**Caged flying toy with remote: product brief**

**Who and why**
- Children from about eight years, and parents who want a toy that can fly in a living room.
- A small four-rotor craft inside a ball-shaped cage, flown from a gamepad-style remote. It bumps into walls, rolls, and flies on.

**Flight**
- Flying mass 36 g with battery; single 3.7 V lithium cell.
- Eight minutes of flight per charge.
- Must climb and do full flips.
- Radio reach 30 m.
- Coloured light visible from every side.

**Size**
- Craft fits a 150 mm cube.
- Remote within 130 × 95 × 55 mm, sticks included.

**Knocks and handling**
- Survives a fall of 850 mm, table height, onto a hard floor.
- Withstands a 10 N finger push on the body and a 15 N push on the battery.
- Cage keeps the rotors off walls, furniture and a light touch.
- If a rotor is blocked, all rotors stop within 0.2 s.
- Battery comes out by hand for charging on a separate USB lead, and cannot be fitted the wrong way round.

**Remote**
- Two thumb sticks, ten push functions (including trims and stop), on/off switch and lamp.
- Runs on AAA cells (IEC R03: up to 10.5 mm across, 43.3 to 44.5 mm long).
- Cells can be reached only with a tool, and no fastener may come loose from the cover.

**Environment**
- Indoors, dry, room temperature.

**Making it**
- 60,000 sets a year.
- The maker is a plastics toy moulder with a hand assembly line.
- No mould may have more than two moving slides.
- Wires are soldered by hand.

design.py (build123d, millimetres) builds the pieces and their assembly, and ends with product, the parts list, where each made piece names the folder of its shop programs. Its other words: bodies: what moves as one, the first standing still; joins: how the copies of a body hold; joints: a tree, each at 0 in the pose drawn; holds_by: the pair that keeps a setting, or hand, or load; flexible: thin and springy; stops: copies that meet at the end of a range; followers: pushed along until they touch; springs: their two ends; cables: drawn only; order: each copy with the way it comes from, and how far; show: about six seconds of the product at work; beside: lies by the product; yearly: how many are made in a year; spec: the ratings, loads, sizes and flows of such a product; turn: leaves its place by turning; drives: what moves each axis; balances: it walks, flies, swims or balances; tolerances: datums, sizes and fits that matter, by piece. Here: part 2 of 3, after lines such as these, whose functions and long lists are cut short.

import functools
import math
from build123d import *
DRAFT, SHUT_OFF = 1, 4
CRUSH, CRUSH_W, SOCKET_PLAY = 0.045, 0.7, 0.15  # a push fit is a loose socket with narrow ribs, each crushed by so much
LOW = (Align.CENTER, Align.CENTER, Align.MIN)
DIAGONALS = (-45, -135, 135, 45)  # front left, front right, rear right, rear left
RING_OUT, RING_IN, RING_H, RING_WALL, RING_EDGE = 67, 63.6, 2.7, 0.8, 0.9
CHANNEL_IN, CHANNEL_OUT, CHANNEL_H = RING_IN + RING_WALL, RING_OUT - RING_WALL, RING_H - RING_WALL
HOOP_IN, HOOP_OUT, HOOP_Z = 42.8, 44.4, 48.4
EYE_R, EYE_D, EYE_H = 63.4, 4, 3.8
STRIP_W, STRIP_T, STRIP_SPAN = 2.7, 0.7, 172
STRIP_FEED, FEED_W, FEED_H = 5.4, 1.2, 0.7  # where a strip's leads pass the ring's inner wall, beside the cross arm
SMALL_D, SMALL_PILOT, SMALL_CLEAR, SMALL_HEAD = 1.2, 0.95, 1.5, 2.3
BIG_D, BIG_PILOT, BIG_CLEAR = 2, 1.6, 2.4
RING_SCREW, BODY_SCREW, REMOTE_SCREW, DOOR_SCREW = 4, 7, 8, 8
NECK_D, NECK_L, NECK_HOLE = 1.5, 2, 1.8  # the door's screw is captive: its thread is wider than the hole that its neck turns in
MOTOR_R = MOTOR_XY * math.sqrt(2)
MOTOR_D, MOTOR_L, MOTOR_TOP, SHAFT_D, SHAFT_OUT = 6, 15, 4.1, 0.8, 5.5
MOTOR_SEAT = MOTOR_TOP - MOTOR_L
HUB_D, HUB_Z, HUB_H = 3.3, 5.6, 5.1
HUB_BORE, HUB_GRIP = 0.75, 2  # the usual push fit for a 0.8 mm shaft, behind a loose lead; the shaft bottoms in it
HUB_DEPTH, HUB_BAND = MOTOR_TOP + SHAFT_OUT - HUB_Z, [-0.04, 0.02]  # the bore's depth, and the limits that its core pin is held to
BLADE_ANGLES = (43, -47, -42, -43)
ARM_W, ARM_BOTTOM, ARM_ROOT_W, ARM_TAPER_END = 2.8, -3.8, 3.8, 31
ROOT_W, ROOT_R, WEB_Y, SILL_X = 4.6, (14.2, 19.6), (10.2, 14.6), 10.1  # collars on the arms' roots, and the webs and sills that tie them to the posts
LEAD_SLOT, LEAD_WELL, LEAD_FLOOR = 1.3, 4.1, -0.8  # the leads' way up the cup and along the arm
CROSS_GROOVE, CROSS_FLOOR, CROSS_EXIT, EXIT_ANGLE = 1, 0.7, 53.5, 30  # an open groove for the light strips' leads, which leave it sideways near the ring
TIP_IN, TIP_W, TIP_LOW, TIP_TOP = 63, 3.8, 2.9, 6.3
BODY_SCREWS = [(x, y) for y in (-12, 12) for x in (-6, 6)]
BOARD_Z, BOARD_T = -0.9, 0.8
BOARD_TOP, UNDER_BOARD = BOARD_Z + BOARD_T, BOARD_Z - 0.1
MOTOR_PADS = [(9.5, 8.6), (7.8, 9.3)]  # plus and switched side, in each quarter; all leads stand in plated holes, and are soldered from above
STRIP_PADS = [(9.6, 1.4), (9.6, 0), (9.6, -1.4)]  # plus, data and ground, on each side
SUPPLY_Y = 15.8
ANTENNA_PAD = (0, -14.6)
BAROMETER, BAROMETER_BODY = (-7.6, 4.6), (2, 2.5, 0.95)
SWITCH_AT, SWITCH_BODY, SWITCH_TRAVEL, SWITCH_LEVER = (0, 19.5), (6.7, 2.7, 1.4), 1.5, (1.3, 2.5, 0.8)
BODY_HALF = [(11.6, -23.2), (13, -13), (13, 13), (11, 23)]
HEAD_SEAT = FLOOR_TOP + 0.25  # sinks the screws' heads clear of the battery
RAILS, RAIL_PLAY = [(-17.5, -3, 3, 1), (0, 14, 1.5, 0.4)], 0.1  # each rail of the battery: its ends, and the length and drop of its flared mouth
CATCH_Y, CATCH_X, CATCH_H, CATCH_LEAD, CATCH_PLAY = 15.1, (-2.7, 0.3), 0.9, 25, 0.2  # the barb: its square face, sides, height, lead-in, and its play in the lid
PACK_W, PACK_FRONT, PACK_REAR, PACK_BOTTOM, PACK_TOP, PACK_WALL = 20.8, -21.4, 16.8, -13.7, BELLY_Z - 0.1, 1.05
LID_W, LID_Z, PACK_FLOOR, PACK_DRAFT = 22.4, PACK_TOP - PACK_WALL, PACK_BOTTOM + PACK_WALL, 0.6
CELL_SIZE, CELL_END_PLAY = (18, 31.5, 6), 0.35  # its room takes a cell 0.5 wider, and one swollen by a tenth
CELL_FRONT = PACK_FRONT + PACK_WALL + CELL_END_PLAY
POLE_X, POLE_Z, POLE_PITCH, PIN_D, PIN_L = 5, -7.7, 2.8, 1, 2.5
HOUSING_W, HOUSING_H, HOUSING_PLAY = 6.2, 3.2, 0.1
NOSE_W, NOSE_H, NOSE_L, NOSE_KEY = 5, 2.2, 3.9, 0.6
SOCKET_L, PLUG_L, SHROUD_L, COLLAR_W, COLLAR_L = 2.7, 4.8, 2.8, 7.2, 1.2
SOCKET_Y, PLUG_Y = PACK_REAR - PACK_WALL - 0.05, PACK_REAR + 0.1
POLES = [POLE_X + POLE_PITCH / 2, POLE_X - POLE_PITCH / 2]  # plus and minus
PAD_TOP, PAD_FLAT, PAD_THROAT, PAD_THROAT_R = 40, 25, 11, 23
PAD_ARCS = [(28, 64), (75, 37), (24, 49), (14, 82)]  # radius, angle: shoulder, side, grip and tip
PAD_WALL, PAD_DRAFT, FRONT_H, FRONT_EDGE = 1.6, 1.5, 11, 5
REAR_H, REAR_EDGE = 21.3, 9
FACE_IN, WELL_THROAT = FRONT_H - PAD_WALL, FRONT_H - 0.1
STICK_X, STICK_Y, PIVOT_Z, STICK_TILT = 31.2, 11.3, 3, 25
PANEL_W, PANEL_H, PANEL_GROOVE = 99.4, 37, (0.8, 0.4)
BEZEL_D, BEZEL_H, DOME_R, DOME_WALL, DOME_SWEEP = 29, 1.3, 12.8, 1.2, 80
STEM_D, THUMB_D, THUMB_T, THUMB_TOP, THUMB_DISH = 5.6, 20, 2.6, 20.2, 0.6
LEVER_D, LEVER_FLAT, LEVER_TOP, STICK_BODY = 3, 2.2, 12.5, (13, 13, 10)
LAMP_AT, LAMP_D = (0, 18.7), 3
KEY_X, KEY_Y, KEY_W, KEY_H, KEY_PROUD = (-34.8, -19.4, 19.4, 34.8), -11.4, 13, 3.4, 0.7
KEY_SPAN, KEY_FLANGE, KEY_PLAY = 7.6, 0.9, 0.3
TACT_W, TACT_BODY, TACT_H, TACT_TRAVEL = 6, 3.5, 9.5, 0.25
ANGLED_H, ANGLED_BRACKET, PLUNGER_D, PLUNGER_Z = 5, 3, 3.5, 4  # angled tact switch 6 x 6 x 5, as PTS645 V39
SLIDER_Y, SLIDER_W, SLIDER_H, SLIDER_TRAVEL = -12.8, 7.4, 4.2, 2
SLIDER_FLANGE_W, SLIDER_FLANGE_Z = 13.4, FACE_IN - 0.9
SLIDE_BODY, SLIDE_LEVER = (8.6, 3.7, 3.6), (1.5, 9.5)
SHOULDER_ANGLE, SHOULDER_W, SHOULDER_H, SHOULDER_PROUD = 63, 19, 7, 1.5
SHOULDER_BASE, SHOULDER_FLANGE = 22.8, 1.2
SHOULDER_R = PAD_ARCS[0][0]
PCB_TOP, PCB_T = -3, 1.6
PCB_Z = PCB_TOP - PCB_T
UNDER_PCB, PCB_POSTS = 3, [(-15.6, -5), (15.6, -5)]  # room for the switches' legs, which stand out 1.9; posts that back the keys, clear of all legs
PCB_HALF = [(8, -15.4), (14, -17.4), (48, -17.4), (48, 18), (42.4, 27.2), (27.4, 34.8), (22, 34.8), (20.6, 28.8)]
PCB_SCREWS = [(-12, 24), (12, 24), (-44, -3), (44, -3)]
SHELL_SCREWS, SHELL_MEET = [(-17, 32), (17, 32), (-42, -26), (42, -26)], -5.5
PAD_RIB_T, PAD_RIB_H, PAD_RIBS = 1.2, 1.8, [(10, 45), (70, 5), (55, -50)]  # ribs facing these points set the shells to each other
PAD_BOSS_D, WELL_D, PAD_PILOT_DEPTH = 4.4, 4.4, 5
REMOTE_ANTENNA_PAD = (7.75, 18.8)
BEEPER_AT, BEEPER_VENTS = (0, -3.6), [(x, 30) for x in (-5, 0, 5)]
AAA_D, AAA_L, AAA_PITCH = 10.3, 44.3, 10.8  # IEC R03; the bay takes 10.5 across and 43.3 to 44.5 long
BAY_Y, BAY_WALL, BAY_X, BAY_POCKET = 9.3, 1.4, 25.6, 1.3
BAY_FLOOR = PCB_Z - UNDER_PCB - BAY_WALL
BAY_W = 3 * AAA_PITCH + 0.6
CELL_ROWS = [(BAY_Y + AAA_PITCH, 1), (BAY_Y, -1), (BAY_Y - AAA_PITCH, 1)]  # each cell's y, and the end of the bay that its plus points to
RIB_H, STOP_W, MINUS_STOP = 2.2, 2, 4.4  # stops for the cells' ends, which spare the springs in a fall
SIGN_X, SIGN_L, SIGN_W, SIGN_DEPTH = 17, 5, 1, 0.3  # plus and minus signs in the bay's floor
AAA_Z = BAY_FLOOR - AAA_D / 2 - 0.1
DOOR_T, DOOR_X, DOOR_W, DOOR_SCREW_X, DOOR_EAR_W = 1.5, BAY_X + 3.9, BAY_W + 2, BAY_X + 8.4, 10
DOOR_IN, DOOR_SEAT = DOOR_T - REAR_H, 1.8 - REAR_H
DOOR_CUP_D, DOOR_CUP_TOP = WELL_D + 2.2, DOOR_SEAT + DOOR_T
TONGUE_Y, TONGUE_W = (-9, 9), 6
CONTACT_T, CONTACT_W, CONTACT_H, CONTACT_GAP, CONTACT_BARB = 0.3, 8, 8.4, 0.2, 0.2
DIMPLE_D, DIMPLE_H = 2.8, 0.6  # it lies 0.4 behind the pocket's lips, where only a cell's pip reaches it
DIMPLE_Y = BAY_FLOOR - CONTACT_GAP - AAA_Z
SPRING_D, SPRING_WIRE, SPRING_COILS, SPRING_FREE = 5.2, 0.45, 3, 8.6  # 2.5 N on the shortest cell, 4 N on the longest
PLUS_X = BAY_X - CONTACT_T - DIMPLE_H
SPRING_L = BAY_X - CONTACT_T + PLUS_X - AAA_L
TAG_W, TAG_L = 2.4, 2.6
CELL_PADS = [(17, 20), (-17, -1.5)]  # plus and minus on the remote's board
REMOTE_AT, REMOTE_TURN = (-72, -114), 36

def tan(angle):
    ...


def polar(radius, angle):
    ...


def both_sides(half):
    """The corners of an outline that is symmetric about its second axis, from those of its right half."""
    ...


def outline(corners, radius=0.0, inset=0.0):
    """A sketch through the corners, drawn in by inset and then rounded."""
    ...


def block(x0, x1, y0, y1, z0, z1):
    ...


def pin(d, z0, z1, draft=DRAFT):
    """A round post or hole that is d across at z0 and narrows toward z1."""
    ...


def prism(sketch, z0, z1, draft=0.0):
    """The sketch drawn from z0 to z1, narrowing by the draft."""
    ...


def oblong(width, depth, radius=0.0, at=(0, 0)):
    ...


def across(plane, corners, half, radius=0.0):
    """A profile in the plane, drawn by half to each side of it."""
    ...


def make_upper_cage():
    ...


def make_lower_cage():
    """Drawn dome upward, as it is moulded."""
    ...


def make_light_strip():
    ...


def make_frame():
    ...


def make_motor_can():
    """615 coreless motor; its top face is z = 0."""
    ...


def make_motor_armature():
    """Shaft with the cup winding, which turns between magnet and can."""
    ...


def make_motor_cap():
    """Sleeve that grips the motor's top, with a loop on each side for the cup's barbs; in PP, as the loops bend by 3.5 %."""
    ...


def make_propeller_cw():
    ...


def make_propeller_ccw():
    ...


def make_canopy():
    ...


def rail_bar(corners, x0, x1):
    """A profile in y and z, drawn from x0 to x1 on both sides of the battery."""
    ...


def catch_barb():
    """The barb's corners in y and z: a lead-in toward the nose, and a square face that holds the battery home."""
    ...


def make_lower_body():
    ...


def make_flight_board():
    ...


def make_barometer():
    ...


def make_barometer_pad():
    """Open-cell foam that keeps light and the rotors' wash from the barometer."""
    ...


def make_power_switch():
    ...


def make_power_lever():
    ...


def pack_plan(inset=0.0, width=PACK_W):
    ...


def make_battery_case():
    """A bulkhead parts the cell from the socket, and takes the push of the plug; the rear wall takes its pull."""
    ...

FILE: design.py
def make_battery_lid():
    """Its long edges stand proud of the case and run in the lower body's rails; their ends are bevelled at the tail, which enters first."""
    bevel, run = 0.3, 1.2
    with BuildPart() as lid:
        add(prism(pack_plan(width=LID_W), LID_Z, PACK_TOP))
        add(across(Plane.YZ, [(PACK_REAR - run / 2, PACK_TOP), (PACK_REAR, PACK_TOP - bevel), (PACK_REAR, PACK_TOP)], LID_W), mode=Mode.SUBTRACT)
        add(rail_bar([(PACK_REAR - 2 * run, LID_Z), (PACK_REAR, LID_Z + 1.5 * bevel), (PACK_REAR, LID_Z)], PACK_W / 2, LID_W), mode=Mode.SUBTRACT)
        # pilots that set it on the case for welding, and a tab that shuts the notch over the socket
        x = PACK_W / 2 - PACK_WALL - 1.4
        with Locations((-x, PACK_FRONT + PACK_WALL + 0.55), (x, PACK_FRONT + PACK_WALL + 0.55), (-x, PACK_REAR - PACK_WALL - 0.55)):
            add(block(-1.2, 1.2, -0.45, 0.45, LID_Z - 0.5, LID_Z))
        add(block(POLE_X - NOSE_W / 2 + 0.05, POLE_X + NOSE_W / 2 - 0.05, PACK_REAR - PACK_WALL, PACK_REAR, POLE_Z + NOSE_H / 2 + 0.05, LID_Z))
        # the slot for the catch opens into an empty room, which the bulkhead parts from the cell
        add(block(CATCH_X[0] - CATCH_PLAY - 0.1, CATCH_X[1] + CATCH_PLAY + 0.1, catch_barb()[0][0] - CATCH_PLAY, CATCH_Y + CATCH_PLAY, LID_Z, PACK_TOP), mode=Mode.SUBTRACT)
    return lid.part


def make_cell():
    with BuildPart() as cell:
        Box(*CELL_SIZE, align=LOW)
        fillet(cell.edges().filter_by(Axis.Y), 1.5)
    return cell.part


def connector_nose(play=0.0):
    """The nose's section, with its two lower corners cut off."""
    w, h = NOSE_W / 2, NOSE_H / 2
    return outline(both_sides([(w - NOSE_KEY, -h), (w, NOSE_KEY - h), (w, h)]), inset=-play)


def make_battery_socket():
    """Its shoulder is y = 0: the body lies inside the case, and the nose stands out through the wall."""
    with BuildPart() as socket:
        add(block(-HOUSING_W / 2, HOUSING_W / 2, -SOCKET_L, 0, -HOUSING_H / 2, HOUSING_H / 2))
        extrude(Plane.XZ * connector_nose(), amount=NOSE_L, dir=(0, 1, 0))
        chamfer(socket.faces().sort_by(Axis.Y)[-1].edges(), 0.25)
        with Locations(Plane.XZ.offset(-NOSE_L)):
            with GridLocations(POLE_PITCH, 0, 2, 1):
                Cylinder(PIN_D / 2, PIN_L + 0.3, align=LOW, mode=Mode.SUBTRACT)
    return socket.part


def make_battery_plug():
    """Its mouth is y = 0; the pins end inside the shroud, and the leads leave the top of its back."""
    with BuildPart() as plug:
        add([block(-HOUSING_W / 2, HOUSING_W / 2, 0, PLUG_L, -HOUSING_H / 2, HOUSING_H / 2), block(-COLLAR_W / 2, COLLAR_W / 2, PLUG_L - COLLAR_L, PLUG_L, -HOUSING_H / 2, HOUSING_H / 2)])
        extrude(Plane.XZ * connector_nose(0.05), amount=SHROUD_L, dir=(0, 1, 0), mode=Mode.SUBTRACT)
        chamfer(plug.faces().sort_by(Axis.Y)[0].inner_wires()[0].edges(), 0.2)
        with Locations(Plane.XZ.offset(-SHROUD_L)):
            with GridLocations(POLE_PITCH, 0, 2, 1):
                Cylinder(PIN_D / 2, PIN_L, align=LOW)
    return plug.part


def screw(d, length):
    """Pan-head thread-forming screw with a cross recess."""
    head = 1.9 * d
    with BuildPart() as part:
        Cylinder(head / 2, 0.83 * d, align=LOW)
        fillet(part.edges().group_by(Axis.Z)[-1], 0.35 * d)
        add([pin(d, 0, 0.8 * d - length, 0), pin(d, 0.8 * d - length, -length, 26)])
        with PolarLocations(0, 2, 0, 180):
            add(across(Plane.XZ, both_sides([(0.1 * d, 0.3 * d), (0.6 * d, 0.9 * d)]), 0.1 * d), mode=Mode.SUBTRACT)
    return part.part


def make_ring_screw():
    return screw(SMALL_D, RING_SCREW)


def make_body_screw():
    return screw(SMALL_D, BODY_SCREW)


def make_remote_screw():
    return screw(BIG_D, REMOTE_SCREW)


def make_door_screw():
    with BuildPart() as captive:
        add(screw(BIG_D, DOOR_SCREW))
        add(pin(BIG_CLEAR, 0, -NECK_L, 0) - pin(NECK_D, 0, -NECK_L, 0), mode=Mode.SUBTRACT)
    return captive.part


# ---------------------------------------------------------------- remote

def pad_plan(inset=0.0):
    """The gamepad's outline, drawn in by inset."""
    with BuildSketch() as plan:
        with BuildLine():
            side = Line((0, PAD_TOP - inset), (PAD_FLAT, PAD_TOP - inset))
            for radius, angle in PAD_ARCS:
                side = JernArc(side @ 1, side % 1, radius - inset, -angle)
            side = Line(side @ 1, side @ 1 + (side % 1) * PAD_THROAT)
            side = JernArc(side @ 1, side % 1, PAD_THROAT_R + inset, sum(angle for _, angle in PAD_ARCS) - 180)
            Line(side @ 1, (0, (side @ 1).Y))
            mirror(about=Plane.YZ)
        make_face()
    return plan.sketch


@functools.cache
def pad_skin(height, edge, inset=0.0):
    """One half of the gamepad from the parting to height, drawn in by inset."""
    with BuildPart() as skin:
        add(prism(pad_plan(inset), 0, height - math.copysign(inset, height), PAD_DRAFT))
        fillet(skin.edges().group_by(Axis.Z)[-1 if height > 0 else 0], edge - inset)
    return skin.part


def shoulder_place(way):
    """Origin at the centre of a shoulder's curve; z points out through its key, y along the remote's depth."""
    return Location(Plane((way * PAD_FLAT, PAD_TOP - SHOULDER_R, 0), x_dir=(-math.sin(math.radians(SHOULDER_ANGLE)), way * math.cos(math.radians(SHOULDER_ANGLE)), 0),
                          z_dir=(way * math.cos(math.radians(SHOULDER_ANGLE)), math.sin(math.radians(SHOULDER_ANGLE)), 0)))


def shoulder_openings():
    w, h = SHOULDER_W / 2 + 0.25, SHOULDER_H / 2 + 0.25
    return [shoulder_place(way) * prism(outline([(w + 0.15, 0), (w - 0.1, h), (0.1 - w, h), (-w - 0.15, 0), (0.1 - w, -h), (w - 0.1, -h)]), SHOULDER_BASE - 1, SHOULDER_R + 1) for way in (1, -1)]


def stick_wells():
    """The bezels' bores, which clear the domes."""
    clear = DOME_R + 0.35
    low, high = (math.sqrt(clear ** 2 - (z - PIVOT_Z) ** 2) + 0.1 for z in (FACE_IN, FRONT_H))
    with BuildPart() as well:
        with BuildSketch(Plane.XZ):
            Polygon((0, FACE_IN), (low, FACE_IN), (high + 0.1, WELL_THROAT), (high + 0.15, FRONT_H + BEZEL_H + 1), (0, FRONT_H + BEZEL_H + 1), align=None)
        revolve()
    return [Pos(way * STICK_X, STICK_Y) * well.part for way in (1, -1)]


def panel_plan(inset):
    with BuildSketch() as panel:
        with Locations((0, STICK_Y)):
            SlotOverall(PANEL_W - 2 * inset, PANEL_H - 2 * inset)
    return panel.sketch


def panel_groove():
    """The flat-bottomed, flared groove round the sticks; at its ends it follows the shell's rounded edge."""
    width, depth = PANEL_GROOVE
    floor, top, bottom = FRONT_H - depth, FRONT_H + 0.2, FRONT_H - FRONT_EDGE / 2
    flare = prism(panel_plan(-0.5), top, floor, 45) - prism(panel_plan(width - 0.1), floor, top, 45)
    return [flare, prism(panel_plan(0) - panel_plan(width), top, bottom) - pad_skin(FRONT_H, FRONT_EDGE, depth)]


def make_front_shell():
    with BuildPart() as shell:
        add(pad_skin(FRONT_H, FRONT_EDGE))
        add(pad_skin(FRONT_H, FRONT_EDGE, PAD_WALL), mode=Mode.SUBTRACT)
        add(panel_groove(), mode=Mode.SUBTRACT)
        for way in (1, -1):
            with BuildSketch(Plane.XZ.offset(-STICK_Y)):
                with BuildLine():
                    x, r = way * STICK_X, BEZEL_D / 2
                    rim = ThreePointArc((x + r, FRONT_H), (x + r - 1.3, FRONT_H + 0.75 * BEZEL_H), (x + r - 3.2, FRONT_H + BEZEL_H))
                    Polyline(rim @ 1, (x, FRONT_H + BEZEL_H), (x, FRONT_H), rim @ 0)
                make_face()
            revolve(axis=Axis((way * STICK_X, STICK_Y, 0), (0, 0, 1)))
        add(stick_wells(), mode=Mode.SUBTRACT)
        with BuildSketch(Plane.XY.offset(FRONT_H)):
            with Locations(*[(x, KEY_Y) for x in KEY_X]):
                RectangleRounded(KEY_W + 0.6, KEY_H + 0.5, 1.2)
            with Locations((0, SLIDER_Y)):
                RectangleRounded(SLIDER_W + SLIDER_TRAVEL + 0.8, SLIDER_H + 0.7, 1.7)
            with Locations(LAMP_AT):
                Circle(LAMP_D / 2 + 0.2)
        extrude(amount=-PAD_WALL - 1.2, mode=Mode.SUBTRACT)
        for places, end in ((PCB_SCREWS, PCB_TOP), (SHELL_SCREWS, SHELL_MEET)):
            with Locations(*places):
                add(pin(PAD_BOSS_D, end, FACE_IN + 0.3, -0.8))
                add([pin(BIG_PILOT + 0.6, end, end + 0.3, 45), pin(BIG_PILOT, end, end + PAD_PILOT_DEPTH, 0), pin(BIG_PILOT, end + PAD_PILOT_DEPTH, FACE_IN - 0.4)], mode=Mode.SUBTRACT)
        add(shoulder_openings(), mode=Mode.SUBTRACT)
    return shell.part


def door_plan(play=0.0):
    x, y, ear = DOOR_X + play, DOOR_W / 2 + play, DOOR_EAR_W / 2 + play
    end = DOOR_SCREW_X + ear
    return Pos(0, BAY_Y) * outline([(-x, -y), (x, -y), (x, -ear), (end, -ear), (end, ear), (x, ear), (x, y), (-x, y)], 1.5)


def contact_places():
    """For each contact: the bay's end that it lies on, its middle along y, and how many cells it meets."""
    return [(1, BAY_Y + AAA_PITCH, 1), (-1, BAY_Y - AAA_PITCH, 1), (-1, BAY_Y + AAA_PITCH / 2, 2), (1, BAY_Y - AAA_PITCH / 2, 2)]


def battery_bay():
    """The room for three cells, with a dovetail pocket for each contact; its lips keep the flat end of a reversed cell off the plus contact."""
    with BuildPart() as bay:
        add(prism(oblong(2 * (BAY_X - BAY_POCKET), BAY_W, at=(0, BAY_Y)), BAY_FLOOR, -REAR_H, -0.6))
        for way, y, cells in contact_places():
            back, depth = (CONTACT_W + (cells - 1) * AAA_PITCH) / 2 + CONTACT_T + 0.1, BAY_POCKET + 0.5
            dovetail = [(way * (BAY_X - x), y + half) for half, x in both_sides([(back, 0), (back - depth, depth)])]
            add(prism(outline(dovetail), BAY_FLOOR, -REAR_H, -0.6))
        for y in (BAY_Y - AAA_PITCH / 2, BAY_Y + AAA_PITCH / 2):  # low ribs between the cells
            add(across(Plane.YZ, [(y - 0.9, BAY_FLOOR), (y - 0.5, BAY_FLOOR - RIB_H), (y + 0.5, BAY_FLOOR - RIB_H), (y + 0.9, BAY_FLOOR)], 16), mode=Mode.SUBTRACT)
        for y, plus in CELL_ROWS:
            add(block(-plus * (BAY_X - MINUS_STOP), -plus * (BAY_X - BAY_POCKET), y - STOP_W / 2, y + STOP_W / 2, BAY_FLOOR, BAY_FLOOR - RIB_H), mode=Mode.SUBTRACT)
            for way, length, width in ((plus, SIGN_L, SIGN_W), (plus, SIGN_W, SIGN_L), (-plus, SIGN_W, SIGN_L)):
                add(prism(oblong(length, width, at=(way * SIGN_X, y)), BAY_FLOOR, BAY_FLOOR + SIGN_DEPTH))
    return bay.part


def screw_wells():
    return [Pos(x, y) * pin(WELL_D, SHELL_MEET - PAD_WALL, -REAR_H, -0.6) for x, y in SHELL_SCREWS]


def make_rear_shell():
    floor, ledge = PAD_WALL - REAR_H, DOOR_IN + BAY_WALL
    with BuildPart() as shell:
        add(pad_skin(-REAR_H, REAR_EDGE))
        add(pad_skin(-REAR_H, REAR_EDGE, PAD_WALL), mode=Mode.SUBTRACT)
        # battery bay, door seat and screw wells
        inside = [prism(oblong(2 * (BAY_X + BAY_WALL), BAY_W + 2 * BAY_WALL, at=(0, BAY_Y)), BAY_FLOOR + BAY_WALL, -REAR_H, -0.6), prism(door_plan(BAY_WALL), ledge, -REAR_H),
                  *(Pos(DOOR_SCREW_X, BAY_Y) * boss for boss in (pin(PAD_BOSS_D, DOOR_SEAT + DOOR_SCREW + 2, DOOR_IN, -0.6), pin(DOOR_CUP_D + 3, DOOR_CUP_TOP + BAY_WALL, DOOR_IN, 0)))]
        inside += [Pos(x, y) * pin(WELL_D + 2.4, SHELL_MEET, -REAR_H, -0.6) for x, y in SHELL_SCREWS]
        inside += [Pos(x, y) * pin(2.4, BAY_FLOOR + BAY_WALL, PCB_Z - 0.1) for x, y in PCB_POSTS]
        add([feature & pad_skin(-REAR_H, REAR_EDGE, PAD_WALL / 2) for feature in inside])
        add(locating_ribs())
        add([battery_bay(), prism(door_plan(0.2), DOOR_IN, -REAR_H), *screw_wells()], mode=Mode.SUBTRACT)
        with Locations(*SHELL_SCREWS):
            add(pin(BIG_CLEAR, SHELL_MEET, -REAR_H, 0), mode=Mode.SUBTRACT)
        with Locations((DOOR_SCREW_X, BAY_Y)):
            add([pin(DOOR_CUP_D + 0.9, DOOR_IN, DOOR_CUP_TOP, 5), pin(BIG_PILOT, DOOR_IN, DOOR_SEAT + DOOR_SCREW + 0.8, 0)], mode=Mode.SUBTRACT)
        with Locations(*BEEPER_VENTS):
            add(pin(1.6, -REAR_H, floor + 0.5, 0), mode=Mode.SUBTRACT)
        add(tongue_slots(), mode=Mode.SUBTRACT)
        for way, y, cells in contact_places()[:2]:
            add(block(way * (BAY_X - 1), way * BAY_X, y - TAG_W / 2 - 0.3, y + TAG_W / 2 + 0.3, BAY_FLOOR, BAY_FLOOR + BAY_WALL), mode=Mode.SUBTRACT)
        add(shoulder_openings(), mode=Mode.SUBTRACT)
    return shell.part


def locating_ribs():
    """Ribs on the rear shell's wall; their tapered ends stand inside the front shell."""
    rim, ribs = pad_plan(PAD_WALL).wire(), []
    for facing in both_sides(PAD_RIBS):
        at = rim.closest_points(facing)[0]
        place = Location(Plane(at, x_dir=at - Vector(facing), z_dir=(0, 0, 1)))
        ribs.append(place * prism(oblong(2.8, PAD_RIB_T, at=(0.6, 0)), 0, -REAR_H, -0.7) & pad_skin(-REAR_H, REAR_EDGE, PAD_WALL / 2))
        ribs.append(place * across(Plane.XZ, [(0.1, 0), (2, 0), (1.9, PAD_RIB_H), (0.6, PAD_RIB_H), (0.12, PAD_RIB_H / 2)], PAD_RIB_T / 2))
    return ribs


def tongue_slots():
    return [block(-DOOR_X - BAY_WALL - 1.2, -BAY_X - BAY_WALL - 0.2, BAY_Y + y - TONGUE_W / 2 - 0.3, BAY_Y + y + TONGUE_W / 2 + 0.3, DOOR_IN, DOOR_IN + BAY_WALL) for y in TONGUE_Y]


def make_battery_door():
    with BuildPart() as door:
        add(prism(door_plan(), -REAR_H, DOOR_IN))
        tongue = [(-DOOR_X + 1.1, DOOR_IN), (-DOOR_X + 1, DOOR_IN + 1.2), (-DOOR_X - 1.1, DOOR_IN + 1.2), (-DOOR_X - 1.1, DOOR_IN + 0.3), (-DOOR_X, DOOR_IN + 0.1), (-DOOR_X, DOOR_IN)]
        with Locations(*[(0, BAY_Y + y) for y in TONGUE_Y]):
            add(across(Plane.XZ, tongue, TONGUE_W / 2))
        with Locations((DOOR_SCREW_X, BAY_Y)):
            add(pin(DOOR_CUP_D, DOOR_IN, DOOR_CUP_TOP, 5))
            add([pin(WELL_D, -REAR_H, DOOR_SEAT, 2), pin(NECK_HOLE, -REAR_H, DOOR_CUP_TOP, 0)], mode=Mode.SUBTRACT)
    return door.part


def contact_plate(cells):
    """The right half of a contact's plate: y runs from the bay's floor toward the door. Barbs on its edges bite into the pocket."""
    half = (CONTACT_W + (cells - 1) * AAA_PITCH) / 2
    side = [(half, 0), (half, 0.6), (half + CONTACT_BARB, 1.6), (half + CONTACT_BARB, 2.2), (half, 2.4), (half, CONTACT_H - 0.5), (half - 0.5, CONTACT_H)]
    return [(TAG_W / 2, -TAG_L), (TAG_W / 2, 0)] + side if cells == 1 else side


def dimple_places(cells):
    return [(x, DIMPLE_Y) for x in ([0] if cells == 1 else [-AAA_PITCH / 2, AAA_PITCH / 2])]


def contact(cells):
    """Plate on z = 0 with a dimple for each cell, which meets a plus pip or centres a spring."""
    with BuildPart() as part:
        extrude(outline(both_sides(contact_plate(cells))), amount=CONTACT_T)
        with Locations(*dimple_places(cells)):
            add(pin(DIMPLE_D + 2 * DIMPLE_H, CONTACT_T, CONTACT_T + DIMPLE_H, 45))
            add(pin(DIMPLE_D + 2 * DIMPLE_H, 0, DIMPLE_H, 45), mode=Mode.SUBTRACT)
    return part.part


def make_cell_spring():
    with BuildPart() as spring:
        Cylinder(SPRING_D / 2, SPRING_L, align=LOW)
        Cylinder(SPRING_D / 2 - SPRING_WIRE, SPRING_L, align=LOW, mode=Mode.SUBTRACT)
    return spring.part


def make_end_contact():
    return contact(1)


def make_bridge_contact():
    return contact(2)


def make_aaa_cell():
    with BuildPart() as cell:
        Cylinder(AAA_D / 2, AAA_L - 1.2, align=LOW)
        chamfer(cell.edges().filter_by(GeomType.CIRCLE), 0.4)
        Cylinder(1.85, AAA_L, align=LOW)
    return cell.part


def make_remote_board():
    with BuildPart() as board:
        extrude(outline(both_sides(PCB_HALF), 1), amount=PCB_T)
        with Locations(*PCB_SCREWS):
            add(pin(BIG_CLEAR, 0, PCB_T, 0), mode=Mode.SUBTRACT)
    return board.part


def lever_section(play=0.0):
    with BuildSketch() as section:
        Circle((LEVER_D + play) / 2)
        Rectangle(2 * LEVER_D, LEVER_FLAT + play, mode=Mode.INTERSECT)
    return section.sketch


def make_stick_base():
    """Two-axis stick module, its origin at the pivot: frame and two potentiometers."""
    width, depth, height = STICK_BODY
    foot = PCB_TOP - PIVOT_Z
    with BuildPart() as base:
        add(prism(oblong(width, depth, 0.8), foot, foot + height))
        add([block(width / 2, width / 2 + 2.8, -4.5, 4.5, foot, 3.4), block(-4.5, 4.5, -depth / 2 - 2.8, -depth / 2, foot, 3.4)])
        Sphere(3.55, mode=Mode.SUBTRACT)
        add(Solid.make_cone(2.6, 5, foot + height - 1.6, Plane.XY.offset(1.6)), mode=Mode.SUBTRACT)
    return base.part


def make_stick_lever():
    with BuildPart() as lever:
        Sphere(3.5)
        add([pin(LEVER_D, 0, 7, 0), prism(lever_section(), 7, LEVER_TOP)])
    return lever.part


def make_stick_cap():
    """Dome, stem and dished thumb pad in one; the origin is the stick's pivot. The bezel traps the dome, and the hub takes the lever's flats."""
    inner, hub, r, stem = DOME_R - DOME_WALL, 7, THUMB_D / 2, STEM_D / 2
    rim, under = polar(DOME_R, 90 - DOME_SWEEP), THUMB_TOP - THUMB_T
    with BuildPart() as cap:
        with BuildSketch(Plane.XZ) as section:
            with BuildLine():
                dish = ThreePointArc((0, THUMB_TOP - THUMB_DISH), (r / 2, THUMB_TOP - THUMB_DISH * 2 / 3), (r - 1.6, THUMB_TOP))
                top = Polyline(dish @ 1, (r - 0.05, THUMB_TOP), (r, under), (stem, under - 0.3), (stem, math.sqrt(DOME_R ** 2 - stem ** 2)))
                RadiusArc(top @ 1, rim, DOME_R)
                lip = Line(rim, (math.sqrt(inner ** 2 - rim[1] ** 2), rim[1]))
                vault = RadiusArc(lip @ 1, (stem, math.sqrt(inner ** 2 - stem ** 2)), -inner)
                Polyline(vault @ 1, (stem - 0.1, hub), (0, hub), dish @ 0)
            make_face()
            fillet(section.vertices().group_by(Axis.Y)[-1].sort_by(Axis.X)[-1], 1.3)
            fillet(section.vertices().filter_by(lambda v: abs(v.X - stem) < 0.01), 0.8)
        revolve()
        add([prism(lever_section(SOCKET_PLAY), hub, LEVER_TOP), pin(LEVER_FLAT - 0.4, LEVER_TOP, under - 0.5)], mode=Mode.SUBTRACT)
        # crush ribs on the pocket's flats and ends
        stand = CRUSH_W / 2 - CRUSH
        with Locations(*[(way * (LEVER_D / 2 + stand), 0) for way in (1, -1)], *[(x, way * (LEVER_FLAT / 2 + stand)) for x in (-0.55, 0.55) for way in (1, -1)]):
            add(pin(CRUSH_W, hub + 0.6, LEVER_TOP, 0))
    return cap.part


def plunger(height):
    """A tact switch's plunger; z = 0 is the switch's base."""
    with BuildPart() as part:
        add([pin(PLUNGER_D + 0.9, TACT_BODY - 1, TACT_BODY - 0.5, 0), pin(PLUNGER_D, TACT_BODY - 0.5, height, 0)])
        chamfer(part.edges().group_by(Axis.Z)[-1], 0.2)
    return part.part


def plunger_room():
    return pin(PLUNGER_D + 1, TACT_BODY - 1 - TACT_TRAVEL, TACT_BODY - 0.5, 0) + pin(PLUNGER_D + 0.06, TACT_BODY - 0.5, TACT_BODY, 0)


def make_tact_switch():
    with BuildPart() as switch:
        extrude(oblong(TACT_W, TACT_W, 0.3), amount=TACT_BODY)
        add(plunger_room(), mode=Mode.SUBTRACT)
    return switch.part


def make_tact_plunger():
    return plunger(TACT_H)


def make_shoulder_switch():
    """Angled tact switch; its plunger points along z, and its bracket stands on the board at -y."""
    with BuildPart() as switch:
        add([block(-3.6, 3.6, -PLUNGER_Z, 3, 0, TACT_BODY), block(-3.6, 3.6, -PLUNGER_Z, 2 - PLUNGER_Z, -ANGLED_BRACKET, 0)])
        add(plunger_room(), mode=Mode.SUBTRACT)
    return switch.part


def make_shoulder_plunger():
    return plunger(ANGLED_H)


def make_rocker_key():
    """One bar that lies on two plungers, trapped under the shell by its flange. Pressed at one end, it tips about the other plunger."""
    top, flange = FRONT_H + KEY_PROUD, FACE_IN - KEY_PLAY
    with BuildPart() as key:
        add(prism(oblong(KEY_W, KEY_H, 1), flange, top))
        fillet(key.edges().group_by(Axis.Z)[-1], 0.4)
        with Locations((0, 0, top + 11.6)):
            Cylinder(12, KEY_H + 1, rotation=(90, 0, 0), mode=Mode.SUBTRACT)
        add(prism(oblong(KEY_W + 2 * KEY_FLANGE, KEY_H + 2 * KEY_FLANGE, 1), flange - 1.1, flange))
        with GridLocations(KEY_SPAN, 0, 2, 1):
            add(pin(2.4, flange - 1.1, PCB_TOP + TACT_H, 3))
    return key.part


def make_shoulder_key():
    """A hollow ribbed cap that lies on its plunger, trapped behind the shells' wall by its flange; z points out from the centre of the shoulder's curve."""
    crown, flange, cored = SHOULDER_R + SHOULDER_PROUD, SHOULDER_BASE + 1.1, SHOULDER_R - 1.4
    with BuildPart() as key:
        add(prism(oblong(SHOULDER_W, SHOULDER_H), SHOULDER_BASE, crown, DRAFT))
        Cylinder(crown, 2 * SHOULDER_H, rotation=(90, 0, 0), mode=Mode.INTERSECT)
        for angle in range(-12, 13, 4):
            add(Rot(0, angle, 0) * Pos(0, 0, crown + 0.5) * Solid.make_cylinder(0.8, SHOULDER_H + 2, Plane((0, -SHOULDER_H / 2 - 1, 0), z_dir=(0, 1, 0))), mode=Mode.SUBTRACT)
        reach = Solid.make_cylinder(SHOULDER_R - PAD_WALL - KEY_PLAY - 0.1, 2 * SHOULDER_H, Plane((0, -SHOULDER_H, 0), z_dir=(0, 1, 0)))
        add(prism(oblong(SHOULDER_W + 2 * SHOULDER_FLANGE, SHOULDER_H + 2 * SHOULDER_FLANGE), SHOULDER_BASE, flange) & reach)
        with GridLocations(10, 0, 2, 1):
            add(prism(oblong(6.4, SHOULDER_H - 2.6), SHOULDER_BASE, cored, DRAFT), mode=Mode.SUBTRACT)
    return key.part


def make_slider():
    """It is pushed on the switch's lever, and trapped under the shell by its flange."""
    top, flange, lever = FRONT_H + 0.5, SLIDER_FLANGE_Z, PCB_TOP + SLIDE_LEVER[1]
    with BuildPart() as slider:
        add(prism(oblong(SLIDER_W, SLIDER_H, 1.5), flange, top))
        for x in (-1.6, 0, 1.6):
            add(Solid.make_cylinder(0.55, SLIDER_H + 2, Plane((x, -SLIDER_H / 2 - 1, top + 0.2), z_dir=(0, 1, 0))), mode=Mode.SUBTRACT)
        add(prism(oblong(SLIDER_FLANGE_W, SLIDER_H, 0.5), flange - 1, flange))
        add(prism(oblong(SLIDER_H, SLIDER_H), flange - 1, lever - 2.6, DRAFT))
        add(prism(oblong(SLIDE_LEVER[0] + SOCKET_PLAY, SLIDE_LEVER[0] + SOCKET_PLAY), lever - 2.6, lever), mode=Mode.SUBTRACT)
        with PolarLocations(SLIDE_LEVER[0] / 2 + CRUSH_W / 2 - CRUSH, 4):  # crush ribs
            add(pin(CRUSH_W, lever - 2.2, lever, 0))
    return slider.part


def make_slide_switch():
    width, depth, height = SLIDE_BODY
    with BuildPart() as switch:
        Box(width, depth, height, align=LOW)
        add(prism(oblong(SLIDE_LEVER[0] + SLIDER_TRAVEL, SLIDE_LEVER[0] + 0.1), 1.5, height), mode=Mode.SUBTRACT)
    return switch.part


def make_slide_lever():
    with BuildPart() as lever:
        add(prism(oblong(SLIDE_LEVER[0], SLIDE_LEVER[0]), 1.55, SLIDE_LEVER[1]))
    return lever.part


def make_lamp():
    """3 mm LED on its spacer."""
    height = FRONT_H + 0.3 - PCB_TOP
    with BuildPart() as lamp:
        Cylinder(LAMP_D / 2, height, align=LOW)
        fillet(lamp.edges().group_by(Axis.Z)[-1], LAMP_D / 2 - 0.1)
        Cylinder(2, height - 4.2, align=LOW)
    return lamp.part


CRAFT = Pos(0, 0, HOOP_Z)
REMOTE = Pos(*REMOTE_AT) * Rot(0, 0, REMOTE_TURN) * Rot(90 - PAD_DRAFT, 0, 0) * Pos(0, -pad_plan().bounding_box().min.Y)
FLIP = Rot(180, 0, 0)
MOTORS = [CRAFT * Rot(0, 0, angle) * Pos(MOTOR_R, 0) for angle in DIAGONALS]
PROPS = [CRAFT * Pos(*polar(MOTOR_R, angle), HUB_Z) * Rot(0, 0, blade) for angle, blade in zip(DIAGONALS, BLADE_ANGLES)]
STICKS = [REMOTE * Pos(way * STICK_X, STICK_Y, PIVOT_Z) for way in (-1, 1)]
TACTS = [(x + way * KEY_SPAN / 2, KEY_Y) for x in KEY_X for way in (-1, 1)]
SHOULDERS = [REMOTE * shoulder_place(way) for way in (-1, 1)]
SHOULDER_SWITCHES = [place * Pos(0, PCB_TOP + PLUNGER_Z, SHOULDER_BASE - ANGLED_H) for place in SHOULDERS]
CONTACTS = [REMOTE * Location(Plane((way * BAY_X, y, BAY_FLOOR - CONTACT_GAP), x_dir=(0, way, 0), z_dir=(-way, 0, 0))) for way, y, _ in contact_places()]
CELLS = [REMOTE * Pos(way * (PLUS_X - AAA_L), y, AAA_Z) * Rot(0, way * 90, 0) for y, way in CELL_ROWS]
SPRINGS = [place * Pos(0, 0, -SPRING_L) for place in CELLS]
REMOTE_SCREWS = [(x, y, PCB_Z) for x, y in PCB_SCREWS] + [(x, y, SHELL_MEET - PAD_WALL) for x, y in SHELL_SCREWS]

if __name__ == "__main__":
    can, armature, cap, clockwise, anticlockwise = make_motor_can(), make_motor_armature(), make_motor_cap(), make_propeller_cw(), make_propeller_ccw()
    strip, ring_screw, body_screw, remote_screw = make_light_strip(), make_ring_screw(), make_body_screw(), make_remote_screw()
    base, lever, stick_cap, tact, rocker = make_stick_base(), make_stick_lever(), make_stick_cap(), make_tact_switch(), make_rocker_key()
    shoulder_key, shoulder_switch, end_contact, bridge_contact, aaa = make_shoulder_key(), make_shoulder_switch(), make_end_contact(), make_bridge_contact(), make_aaa_cell()
    tact_plunger, shoulder_plunger, cell_spring = make_tact_plunger(), make_shoulder_plunger(), make_cell_spring()
    assembly = Compound(children=[
        CRAFT * make_frame(),  # Frame-1
        CRAFT * make_upper_cage(),  # Upper cage-1
        CRAFT * FLIP * make_lower_cage(),  # Lower cage-1
        *[CRAFT * Rot(0, 0, side + 90 - STRIP_SPAN / 2) * strip for side in (0, 180)],  # Light strip
        *[CRAFT * Pos(*polar(EYE_R, angle), -RING_H) * FLIP * ring_screw for angle in DIAGONALS],  # Ring screw
        *[place * Pos(0, 0, MOTOR_TOP) * can for place in MOTORS],  # Motor can
        *[place * Pos(0, 0, MOTOR_TOP) * armature for place in MOTORS],  # Motor armature
        *[place * cap for place in MOTORS],  # Motor cap
        *[place * clockwise for place in PROPS[0::2]],  # Propeller CW
        *[place * anticlockwise for place in PROPS[1::2]],  # Propeller CCW
        CRAFT * make_canopy(),  # Canopy-1
        CRAFT * make_lower_body(),  # Lower body-1
        *[CRAFT * Pos(x, y, HEAD_SEAT) * FLIP * body_screw for x, y in BODY_SCREWS],  # Body screw
        CRAFT * Pos(0, 0, BOARD_Z) * make_flight_board(),  # Flight board-1

        CRAFT * Pos(*BAROMETER, BOARD_TOP) * make_barometer(),  # Barometer-1
        CRAFT * Pos(*BAROMETER, BOARD_TOP + BAROMETER_BODY[2]) * make_barometer_pad(),  # Barometer pad-1
        CRAFT * Pos(*SWITCH_AT, BOARD_TOP) * make_power_switch(),  # Power switch-1
        CRAFT * Pos(SWITCH_AT[0] - SWITCH_TRAVEL / 2, SWITCH_AT[1], BOARD_TOP) * make_power_lever(),  # Power switch lever-1
        CRAFT * Pos(POLE_X, PLUG_Y, POLE_Z) * make_battery_plug(),  # Battery plug-1
        CRAFT * make_battery_case(),  # Battery case-1
        CRAFT * make_battery_lid(),  # Battery lid-1
        CRAFT * Pos(0, CELL_FRONT + CELL_SIZE[1] / 2, PACK_FLOOR) * make_cell(),  # LiPo cell-1
        CRAFT * Pos(POLE_X, SOCKET_Y, POLE_Z) * make_battery_socket(),  # Battery socket-1
        REMOTE * make_front_shell(),  # Remote front shell-1
        REMOTE * make_rear_shell(),  # Remote rear shell-1
        REMOTE * make_battery_door(),  # Remote battery door-1
        REMOTE * Pos(0, 0, PCB_Z) * make_remote_board(),  # Remote board-1
        *[place * base for place in STICKS],  # Stick module
        *[place * lever for place in STICKS],  # Stick lever
        *[place * stick_cap for place in STICKS],  # Stick cap
        *[REMOTE * Pos(x, y, PCB_TOP) * tact for x, y in TACTS],  # Tact switch
        *[REMOTE * Pos(x, y, PCB_TOP) * tact_plunger for x, y in TACTS],  # Tact plunger
        *[REMOTE * Pos(x, KEY_Y) * rocker for x in KEY_X],  # Rocker key
        *[place * shoulder_switch for place in SHOULDER_SWITCHES],  # Shoulder switch
        *[place * shoulder_plunger for place in SHOULDER_SWITCHES],  # Shoulder plunger
        *[place * shoulder_key for place in SHOULDERS],  # Shoulder key
        REMOTE * Pos(0, SLIDER_Y, PCB_TOP) * make_slide_switch(),  # Remote switch-1
        REMOTE * Pos(-SLIDER_TRAVEL / 2, SLIDER_Y, PCB_TOP) * make_slide_lever(),  # Remote switch lever-1
        REMOTE * Pos(-SLIDER_TRAVEL / 2, SLIDER_Y) * make_slider(),  # Slider-1
        REMOTE * Pos(*LAMP_AT, PCB_TOP) * make_lamp(),  # Indicator LED-1
        *[place * end_contact for place in CONTACTS[:2]],  # End contact
        *[place * bridge_contact for place in CONTACTS[2:]],  # Bridge contact
        *[place * cell_spring for place in SPRINGS],  # Cell spring
        *[place * aaa for place in CELLS],  # AAA cell
        *[REMOTE * Pos(*at) * FLIP * remote_screw for at in REMOTE_SCREWS],  # Remote screw
        REMOTE * Pos(DOOR_SCREW_X, BAY_Y, DOOR_SEAT) * FLIP * make_door_screw(),  # Door screw-1
    ])

ROTORS = ["front left rotor", "front right rotor", "rear right rotor", "rear left rotor"]
PROPELLERS = ["Propeller CW-1", "Propeller CCW-1", "Propeller CW-2", "Propeller CCW-2"]
UP, DOWN = [0, 0, 1], [0, 0, -1]
GREEN, BLACK, NATURAL = "#7fe014 plastic", "#232325 plastic", "#d6d6d8 plastic"
MOTOR = "coreless brushed motor 615, 3.7 V 1.2 A, 45000 rpm, winding 0.62 ohm, with sintered bushes and leads"
STICK = "two-axis stick module 13 mm, 2 x 10k potentiometers, spring centred"
POWER_SWITCH = "slide switch MSK-12C02, lever 2.5 mm, 12 V 50 mA"
REMOTE_SWITCH = "slide switch SS12D00 G6, 30 V 0.3 A"
TACT_SWITCH = "tact switch 6 x 6 x 9.5 with dome spring, 12 V 50 mA"
ANGLED_SWITCH = "angled tact switch 6 x 6 x 5 with dome spring, 12 V 50 mA"


def copies(name, count):
    return [f"{name}-{k}" for k in range(1, count + 1)]


def point(place, *at):
    return [round(v, 3) for v in (place * Pos(*at)).position]


def heading(place, *way):
    return [round(v, 5) for v in (place * Pos(*way)).position - place.position]


def lead(d, colour, place, route):
    """A wire through the route's points, each with its direction."""
    return {"d": d, "finish": f"{colour} plastic", "through": [["frame", point(place, *at), heading(place, *way)] for at, way in route]}


def motor_lead(k, pole):
    """From the can's bottom, up the cup's slot, along the arm's groove, and over the board's edge into its hole."""
    place, loop, run, inward = CRAFT * Rot(0, 0, DIAGONALS[k]), 1.5, LEAD_FLOOR + 0.3, (-1, 0, 0)
    sx, sy = (math.copysign(1, v) for v in polar(1, DIAGONALS[k]))
    pad = (Rot(0, 0, -DIAGONALS[k]) * Pos(sx * MOTOR_PADS[pole][0], sy * MOTOR_PADS[pole][1])).position
    y, up = math.copysign(0.27, pad.Y), MOTOR_R - LEAD_WELL + 0.7
    route = [((up + 2 * loop, y, MOTOR_SEAT), DOWN), ((up + loop, y, MOTOR_SEAT - loop), (-1, 0, 0)), ((up, y, MOTOR_SEAT), UP), ((up, y, run - loop), UP), ((up - loop, y, run), inward),
             ((ARM_TAPER_END - 10, y, run), (-1, 0, 0.05)), ((ROOT_R[0] + 1.7, y, BOARD_TOP + 0.15), (-1, 0, 0.05)), ((pad.X + loop, (y + pad.Y) / 2, BOARD_TOP + 1), (-1, (pad.Y - y) / 3, 0)),
             ((pad.X, pad.Y, BOARD_TOP), (-0.3, 0, -1))]
    return lead(0.45, (("red", "blue"), ("white", "black"))[k % 2][pole], place, route)


def strip_lead(side, core):
    """Enamelled wire from the board, along the top of a cross arm and through the ring's inner wall to the strip: plus, data or ground."""
    x, y = STRIP_PADS[core][0], STRIP_PADS[core][1] * (-1 if side else 1)
    lane, run, aslant = y / abs(STRIP_PADS[0][1]) * 0.28, CROSS_FLOOR + 0.2, (1, tan(EXIT_ANGLE), 0)
    end = math.sqrt((CHANNEL_OUT - 0.05 - STRIP_T) ** 2 - (STRIP_FEED + lane) ** 2)
    route = [((x, y, BOARD_TOP), UP), ((BODY_HALF[1][0] - 1.6, lane, run), (1, 0, 0)), ((CROSS_EXIT - 0.6, lane, run), (1, 0, 0)), ((CROSS_EXIT + 3, lane + 3 * aslant[1], run), aslant),
             ((TIP_IN, STRIP_FEED + lane, FEED_H / 2), (1, 0, 0)), ((end, STRIP_FEED + lane, FEED_H / 2), (1, 0, 0))]
    return lead(0.25, "black", CRAFT * Rot(0, 0, side), route)


def supply_lead(pole):
    """From the plug's back, through the tray's window, up into the board."""
    x, back, top = POLES[pole], PLUG_Y + PLUG_L - 0.8, POLE_Z + HOUSING_H / 2
    route = [((x, back, top), UP), ((x, (back + SUPPLY_Y) / 2, (top + BOARD_Z) / 2), (0, -1, 0)), ((x, SUPPLY_Y, BOARD_Z), UP)]
    return lead(0.8, ("red", "black")[pole], CRAFT, route)


def pack_lead(pole):
    """From the cell's protection board, through its own slot in the bulkhead, to the socket."""
    ends = CELL_FRONT + CELL_SIZE[1] - 0.2, SOCKET_Y - SOCKET_L + 0.2
    return lead(0.8, ("red", "black")[pole], CRAFT, [((POLES[pole], y, POLE_Z), (0, 1, 0)) for y in ends])


def remote_lead(pole):
    """From a contact's tag to the board, with a loop of slack beside the bay, so that the rear shell can be laid open."""
    way, y, _ = contact_places()[pole]
    out, z = (1, -1)[pole] * 6, BAY_FLOOR - CONTACT_GAP + TAG_L - 0.3
    route = [((way * BAY_X, y, z), (way, 0, 0)), ((way * 34, y - out / 2, -8.5), (way, -out / 9, -0.4)), ((way * 43, y - 2 * out, -11), (way, 0, 0)), ((way * 48, y - out, -11), (0, out, 0)),
             ((way * 38, y + out, -9), (-way, 0.3 * out / 6, 0.3)), ((way * BAY_X, y + out / 2, z), (-way, -0.3 * out / 6, 0)), ((*CELL_PADS[pole], PCB_Z), (-way, 0, 1.5))]
    return lead(0.9, ("red", "black")[pole], REMOTE, route)


ANTENNA = [((*ANTENNA_PAD, BOARD_TOP), UP), ((0, -12.4, 3.6), (0, 1, 0.6)), ((0, 0, 7.6), (0, 1, 0)), ((0, 13, 5.4), (0, 1, -0.5))]
REMOTE_ANTENNA = [((*REMOTE_ANTENNA_PAD, PCB_TOP), UP), ((7, 23, PCB_TOP + 3), (0, 1, 0.3)), ((3, 30, PCB_TOP + 5), (-1, 0, 0)), ((-12, 30, PCB_TOP + 5), (-1, 0, 0))]
PACK_TRAVEL = math.ceil(PACK_REAR - RAILS[0][0])
SPRING_SEATS = ["Bridge contact-1", "Bridge contact-2", "End contact-2"]
REMOTE_COPIES = ["Remote front shell-1", "Remote rear shell-1", "Remote battery door-1", "Remote board-1", "Remote switch-1", "Remote switch lever-1", "Slider-1", "Indicator LED-1",
                 *(copy for name in ("Stick module", "Stick lever", "Stick cap", "Shoulder switch", "Shoulder plunger", "Shoulder key", "End contact", "Bridge contact")
                   for copy in copies(name, 2)),
                 *copies("Tact switch", 8), *copies("Tact plunger", 8), *copies("Rocker key", 4), *copies("Cell spring", 3), *copies("AAA cell", 3), *copies("Remote screw", 8), "Door screw-1"]
# Each push switch: its joint, its plunger, its case, the key that lies on it, and its place
PLUNGERS = [*((f"tact plunger {k}", f"Tact plunger-{k}", f"Tact switch-{k}", f"Rocker key-{(k + 1) // 2}", REMOTE * Pos(*at, PCB_TOP)) for k, at in enumerate(TACTS, 1)),
            *((f"shoulder plunger {k}", f"Shoulder plunger-{k}", f"Shoulder switch-{k}", f"Shoulder key-{k}", place) for k, place in enumerate(SHOULDER_SWITCHES, 1))]
KEY_TIP = round(math.degrees(math.asin(TACT_TRAVEL / KEY_SPAN)), 1)
SLIDES = [("power switch", "Power switch lever-1", "Power switch-1", SWITCH_TRAVEL), ("remote switch", "Remote switch lever-1", "Remote switch-1", SLIDER_TRAVEL),
          *((joint, plunger, switch, TACT_TRAVEL) for joint, plunger, switch, *_ in PLUNGERS)]
FACE, BACK = heading(REMOTE, 0, 0, 1), heading(REMOTE, 0, 0, -1)
SOLDERED = [*copies("Stick module", 2), *copies("Tact switch", 8), *copies("Shoulder switch", 2), "Remote switch-1", "Indicator LED-1"]

product = {
    "name": "Caged toy quadcopter with remote",
    "yearly": 60000,
    "pieces": {
        "Frame": {"folder": "frame", "material": "PA6", "finish": BLACK},
        "Upper cage": {"folder": "upper_cage", "material": "PP", "finish": NATURAL},
        "Lower cage": {"folder": "lower_cage", "material": "PP", "finish": NATURAL},
        "Motor cap": {"folder": "motor_cap", "material": "PP", "finish": GREEN},
        "Propeller CW": {"folder": "propeller_cw", "material": "PA6", "finish": BLACK},
        "Propeller CCW": {"folder": "propeller_ccw", "material": "PA6", "finish": BLACK},
        "Canopy": {"folder": "canopy", "material": "ABS", "finish": GREEN},
        "Lower body": {"folder": "lower_body", "material": "ABS", "finish": GREEN},
        "Battery case": {"folder": "battery_case", "material": "ABS", "finish": BLACK},
        "Battery lid": {"folder": "battery_lid", "material": "ABS", "finish": BLACK},
        "Flight board": {"folder": "flight_board", "material": "FR4", "finish": "green"},
        "Barometer pad": {"folder": "barometer_pad", "material": "foam", "finish": "black foam"},
        "Barometer": {"bought": "barometer chip BMP280, 3 V 1 mA", "material": "steel", "finish": "nickel", "grams": 0.01},
        "Motor can": {"bought": MOTOR, "material": "steel", "finish": "nickel", "grams": 1.55},
        "Motor armature": {"bought": MOTOR, "material": "copper", "finish": "steel", "grams": 0.3},
        "Light strip": {"bought": "flexible LED strip 2.7 mm, 10 addressable 1010 colour LEDs, 3.7 V 0.1 A", "material": "polyimide", "finish": "white plastic", "grams": 0.45, "flexible": True},
        "Power switch": {"bought": POWER_SWITCH, "material": "steel", "finish": "nickel", "grams": 0.08},
        "Power switch lever": {"bought": POWER_SWITCH, "material": "PA6", "finish": BLACK},
        "LiPo cell": {"bought": "LiPo battery 3.7 V 0.3 Ah 25C, pouch 601830 with protection board and thermistor", "finish": "aluminium", "grams": 7},
        "Battery socket": {"bought": "polarised battery socket BT2.0, 2 poles, 9 A", "material": "PA6", "finish": "white plastic"},
        "Battery plug": {"bought": "polarised battery plug BT2.0, right-angled with leads, 2 poles, 9 A", "material": "PA6", "finish": "white plastic"},
        "Ring screw": {"bought": "TAPPING 1.2x4"},
        "Body screw": {"bought": "TAPPING 1.2x7"},
        "Remote front shell": {"folder": "remote_front_shell", "material": "ABS", "finish": BLACK},
        "Remote rear shell": {"folder": "remote_rear_shell", "material": "ABS", "finish": BLACK},
        "Remote battery door": {"folder": "remote_battery_door", "material": "ABS", "finish": BLACK},
        "Stick cap": {"folder": "stick_cap", "material": "ABS", "finish": BLACK},
        "Rocker key": {"folder": "rocker_key", "material": "ABS", "finish": BLACK},
        "Shoulder key": {"folder": "shoulder_key", "material": "ABS", "finish": BLACK},
        "Slider": {"folder": "slider", "material": "ABS", "finish": BLACK},
        "Remote board": {"folder": "remote_board", "material": "FR4", "finish": "green"},
        "End contact": {"folder": "end_contact", "material": "steel DC01", "finish": "nickel"},
        "Bridge contact": {"folder": "bridge_contact", "material": "steel DC01", "finish": "nickel"},
        "Cell spring": {"folder": "cell_spring", "material": "spring steel", "finish": "nickel"},
        "Stick module": {"bought": STICK, "material": "steel", "finish": "nickel", "grams": 3.2},
        "Stick lever": {"bought": STICK, "material": "acetal (POM)", "finish": BLACK},
        "Tact switch": {"bought": TACT_SWITCH, "material": "PA6", "finish": BLACK, "grams": 0.25},
        "Tact plunger": {"bought": TACT_SWITCH, "material": "PA6", "finish": BLACK},
        "Shoulder switch": {"bought": ANGLED_SWITCH, "material": "PA6", "finish": BLACK, "grams": 0.35},
        "Shoulder plunger": {"bought": ANGLED_SWITCH, "material": "PA6", "finish": BLACK},
        "Remote switch": {"bought": REMOTE_SWITCH, "material": "steel", "finish": "nickel", "grams": 0.3},
        "Remote switch lever": {"bought": REMOTE_SWITCH, "material": "acetal (POM)", "finish": BLACK},
        "Indicator LED": {"bought": "red LED 3 mm on a spacer, 2 V 5 mA", "material": "PC", "finish": "#7a1620 plastic"},
        "AAA cell": {"bought": "CELL AAA", "grams": 11.5},
        "Remote screw": {"bought": "TAPPING 2x8"},
        "Door screw": {"bought": "captive thread-forming pan-head screw 2 x 8, neck 1.5 x 2", "material": "steel", "finish": "zinc steel",
                       "threads": [{"male": True, "d": BIG_D, "pitch": -0.9, "from": [0, 0, -NECK_L], "to": [0, 0, -DOOR_SCREW]}]},
    },
    "tolerances": {name: {"features": [{"at": [0, 0, HUB_DEPTH - HUB_GRIP / 2], "d": HUB_BORE, "size": HUB_BAND}]} for name in ("Propeller CW", "Propeller CCW")},
    "bodies": {
        "frame": [],
        **{rotor: [f"Motor armature-{k}", propeller] for k, (rotor, propeller) in enumerate(zip(ROTORS, PROPELLERS), 1)},
        "power switch": ["Power switch lever-1"],
        **{stick: [f"Stick lever-{k}", f"Stick cap-{k}"] for k, stick in enumerate(("left stick", "right stick"), 1)},
        "remote switch": ["Remote switch lever-1", "Slider-1"],
        **{f"rocker key {k}": [f"Rocker key-{k}"] for k in range(1, 5)},
        **{f"shoulder key {k}": [f"Shoulder key-{k}"] for k in (1, 2)},
        **{joint: [plunger] for joint, plunger, *_ in PLUNGERS},
    },
    "joins": [
        *[[can, "Frame-1", "press"] for can in copies("Motor can", 4)],
        *[[cap, "Frame-1", "snap"] for cap in copies("Motor cap", 4)],
        *[[cap, can, "press"] for cap, can in zip(copies("Motor cap", 4), copies("Motor can", 4))],
        *[[propeller, shaft, "press"] for propeller, shaft in zip(PROPELLERS, copies("Motor armature", 4))],
        ["Power switch-1", "Flight board-1", "solder"],
        ["Barometer-1", "Flight board-1", "solder"],
        ["Barometer pad-1", "Barometer-1", "glue"],  # two strips of adhesive, which leave the port open
        ["Battery lid-1", "Lower body-1", "snap"],  # the pack slides out toward the nose for charging, once the catch's blade is pressed up
        ["LiPo cell-1", "Battery case-1", "glue"],  # double-sided tape
        ["Battery lid-1", "Battery case-1", "weld"],
        *[[part, "Remote board-1", "solder"] for part in SOLDERED],
        *[[f"Stick cap-{k}", f"Stick lever-{k}", "press"] for k in (1, 2)],
        ["Slider-1", "Remote switch lever-1", "press"],
        *[[contact, "Remote rear shell-1", "press"] for contact in copies("End contact", 2) + copies("Bridge contact", 2)],
        *[[spring, plate, "solder"] for spring, plate in zip(copies("Cell spring", 3), SPRING_SEATS)],
    ],
    "joints": [
        *[{"name": rotor, "type": "hinge", "on": "frame", "moves": rotor, "at": point(place, 0, 0, MOTOR_TOP), "axis": UP} for rotor, place in zip(ROTORS, MOTORS)],
        {"name": "power switch", "type": "slide", "on": "frame", "moves": "power switch", "at": point(CRAFT, *SWITCH_AT, BOARD_TOP + SWITCH_BODY[2] / 2), "axis": [1, 0, 0], "range": [0, SWITCH_TRAVEL]},
        # a stick swings in a gimbal, whose springs centre it; unlike a ball, it does not turn about its stem
        *[{"name": stick, "type": "ball", "on": "frame", "moves": stick, "at": point(place, 0, 0, 0), "axis": FACE, "range": {"tilt": [-STICK_TILT, STICK_TILT], "lean": [-STICK_TILT, STICK_TILT]},
           "holds_by": [f"Stick module-{k}", f"Stick lever-{k}"]} for k, (stick, place) in enumerate(zip(("left stick", "right stick"), STICKS), 1)],
        {"name": "remote switch", "type": "slide", "on": "frame", "moves": "remote switch", "at": point(REMOTE, 0, SLIDER_Y, PCB_TOP + SLIDE_BODY[2]), "axis": heading(REMOTE, 1, 0, 0), "range": [0, SLIDER_TRAVEL]},
        *[{"name": f"rocker key {k}", "type": "turn-slide", "on": "frame", "moves": f"rocker key {k}", "at": point(REMOTE, x, KEY_Y, FRONT_H - PAD_WALL / 2), "axis": BACK, "about": heading(REMOTE, 0, 1, 0),
           "range": {"slide": [-KEY_PLAY, TACT_TRAVEL], "turn": [-KEY_TIP, KEY_TIP]}} for k, x in enumerate(KEY_X, 1)],
        *[{"name": f"shoulder key {k}", "type": "slide", "on": "frame", "moves": f"shoulder key {k}", "at": point(place, 0, 0, SHOULDER_R - PAD_WALL / 2), "axis": heading(place, 0, 0, -1), "range": [-KEY_PLAY, TACT_TRAVEL]}
          for k, place in enumerate(SHOULDERS, 1)],
        *[{"name": joint, "type": "slide", "on": "frame", "moves": joint, "at": point(place, 0, 0, TACT_BODY), "axis": heading(place, 0, 0, -1), "range": [0, TACT_TRAVEL]} for joint, *_, place in PLUNGERS],
    ],
    "springs": [{"copy": spring, "from": ["frame", point(place, 0, 0, 0)], "to": ["frame", point(place, 0, 0, SPRING_L)]} for spring, place in zip(copies("Cell spring", 3), SPRINGS)],
    # each switch's own dome spring lifts its plunger and the key on it
    "followers": [{"joint": joint, "between": [plunger, key], "toward": -1} for joint, plunger, _, key, _ in PLUNGERS],
    "stops": [{"joint": joint, "at": at, "between": [moving, fixed]} for joint, moving, fixed, travel in SLIDES for at in (0, travel)],
    # speed is the motor's own; its propeller holds it to 26,000 rpm in hover, and to 36,000 at peak torque, where it lifts 18 g
    "drives": [{"joint": rotor, "by": [f"Motor can-{k}", f"Motor armature-{k}"], "rated": 0.00035, "peak": 0.0007, "speed": 45000 * 6} for k, rotor in enumerate(ROTORS, 1)],
    "balances": True,
    "beside": REMOTE_COPIES,
    # Cell rail, 3.7 V: 2.5 A in hover, 5.1 A at full throttle, 8 A for 0.1 s with a rotor blocked. Cell, socket, plug, two 0.8 mm leads to the flight board.
    #   The cell's own protection board cuts off shorts above 12 A, overcharge and deep discharge. The charger lies in a USB lead
    #   Each motor, 1.2 A at full throttle and 4.5 A blocked (0.62 ohm, and 0.2 in cell, leads and switch): its own AO3400A low-side switch (5.7 A)
    #   with flyback diode, by two 0.45 mm leads in the arm's groove.
    #   The controller reads the cell's current at a 10 milliohm shunt. Its trip level follows the throttle: at 0.2 A more than the throttles ask
    #   at idle, 0.6 A in hover and 2 A at full throttle, it stops all motors within 0.1 s; a blocked winding and its leads then warm by about 11 K.
    #   Each light strip, 0.1 A: plus, data and switched ground by three 0.25 mm wires in a cross arm's groove.
    # Logic rail, 3.0 V and 30 mA: a regulator that the power switch enables; controller, gyroscope, barometer and radio are on the board.
    #   With the switch off, pull-downs hold the motors' gates low. The stop key is on the remote.
    # Remote, 4.5 V and 40 mA: three AAA cells, contact plates and springs, two leads, slide switch, a diode against reversed cells, 3.0 V regulator.
    "cables": [*(motor_lead(k, pole) for k in range(4) for pole in (0, 1)), *(strip_lead(side, core) for side in (0, 180) for core in range(3)),
               supply_lead(0), supply_lead(1), pack_lead(0), pack_lead(1),
               lead(0.5, "white", CRAFT, ANTENNA), remote_lead(0), remote_lead(1), lead(0.6, "white", REMOTE, REMOTE_ANTENNA)],
    "order": [
        {"put": ["Frame-1"]},
        *[{"put": [f"Motor can-{k}", f"Motor armature-{k}"], "from": UP, "travel": 15} for k in range(1, 5)],
        {"put": copies("Motor cap", 4), "from": UP, "travel": 15},
        {"group": "flight board", "steps": [
            {"put": ["Flight board-1"]},
            {"put": ["Power switch-1", "Power switch lever-1"], "from": UP, "travel": 8},
            {"put": ["Barometer-1"], "from": UP, "travel": 8},
            {"put": ["Barometer pad-1"], "from": UP, "travel": 8}]},
        {"put": ["@flight board"], "from": UP, "travel": 15},
        {"put": ["Battery plug-1"], "from": DOWN, "travel": 10},
        {"group": "lower half", "steps": [{"put": ["Lower cage-1"]}, {"put": copies("Light strip", 2), "from": UP, "travel": 10}]},
        {"put": ["@lower half"], "from": DOWN, "travel": 25},  # now all leads are laid in their open grooves, and soldered to the board from above
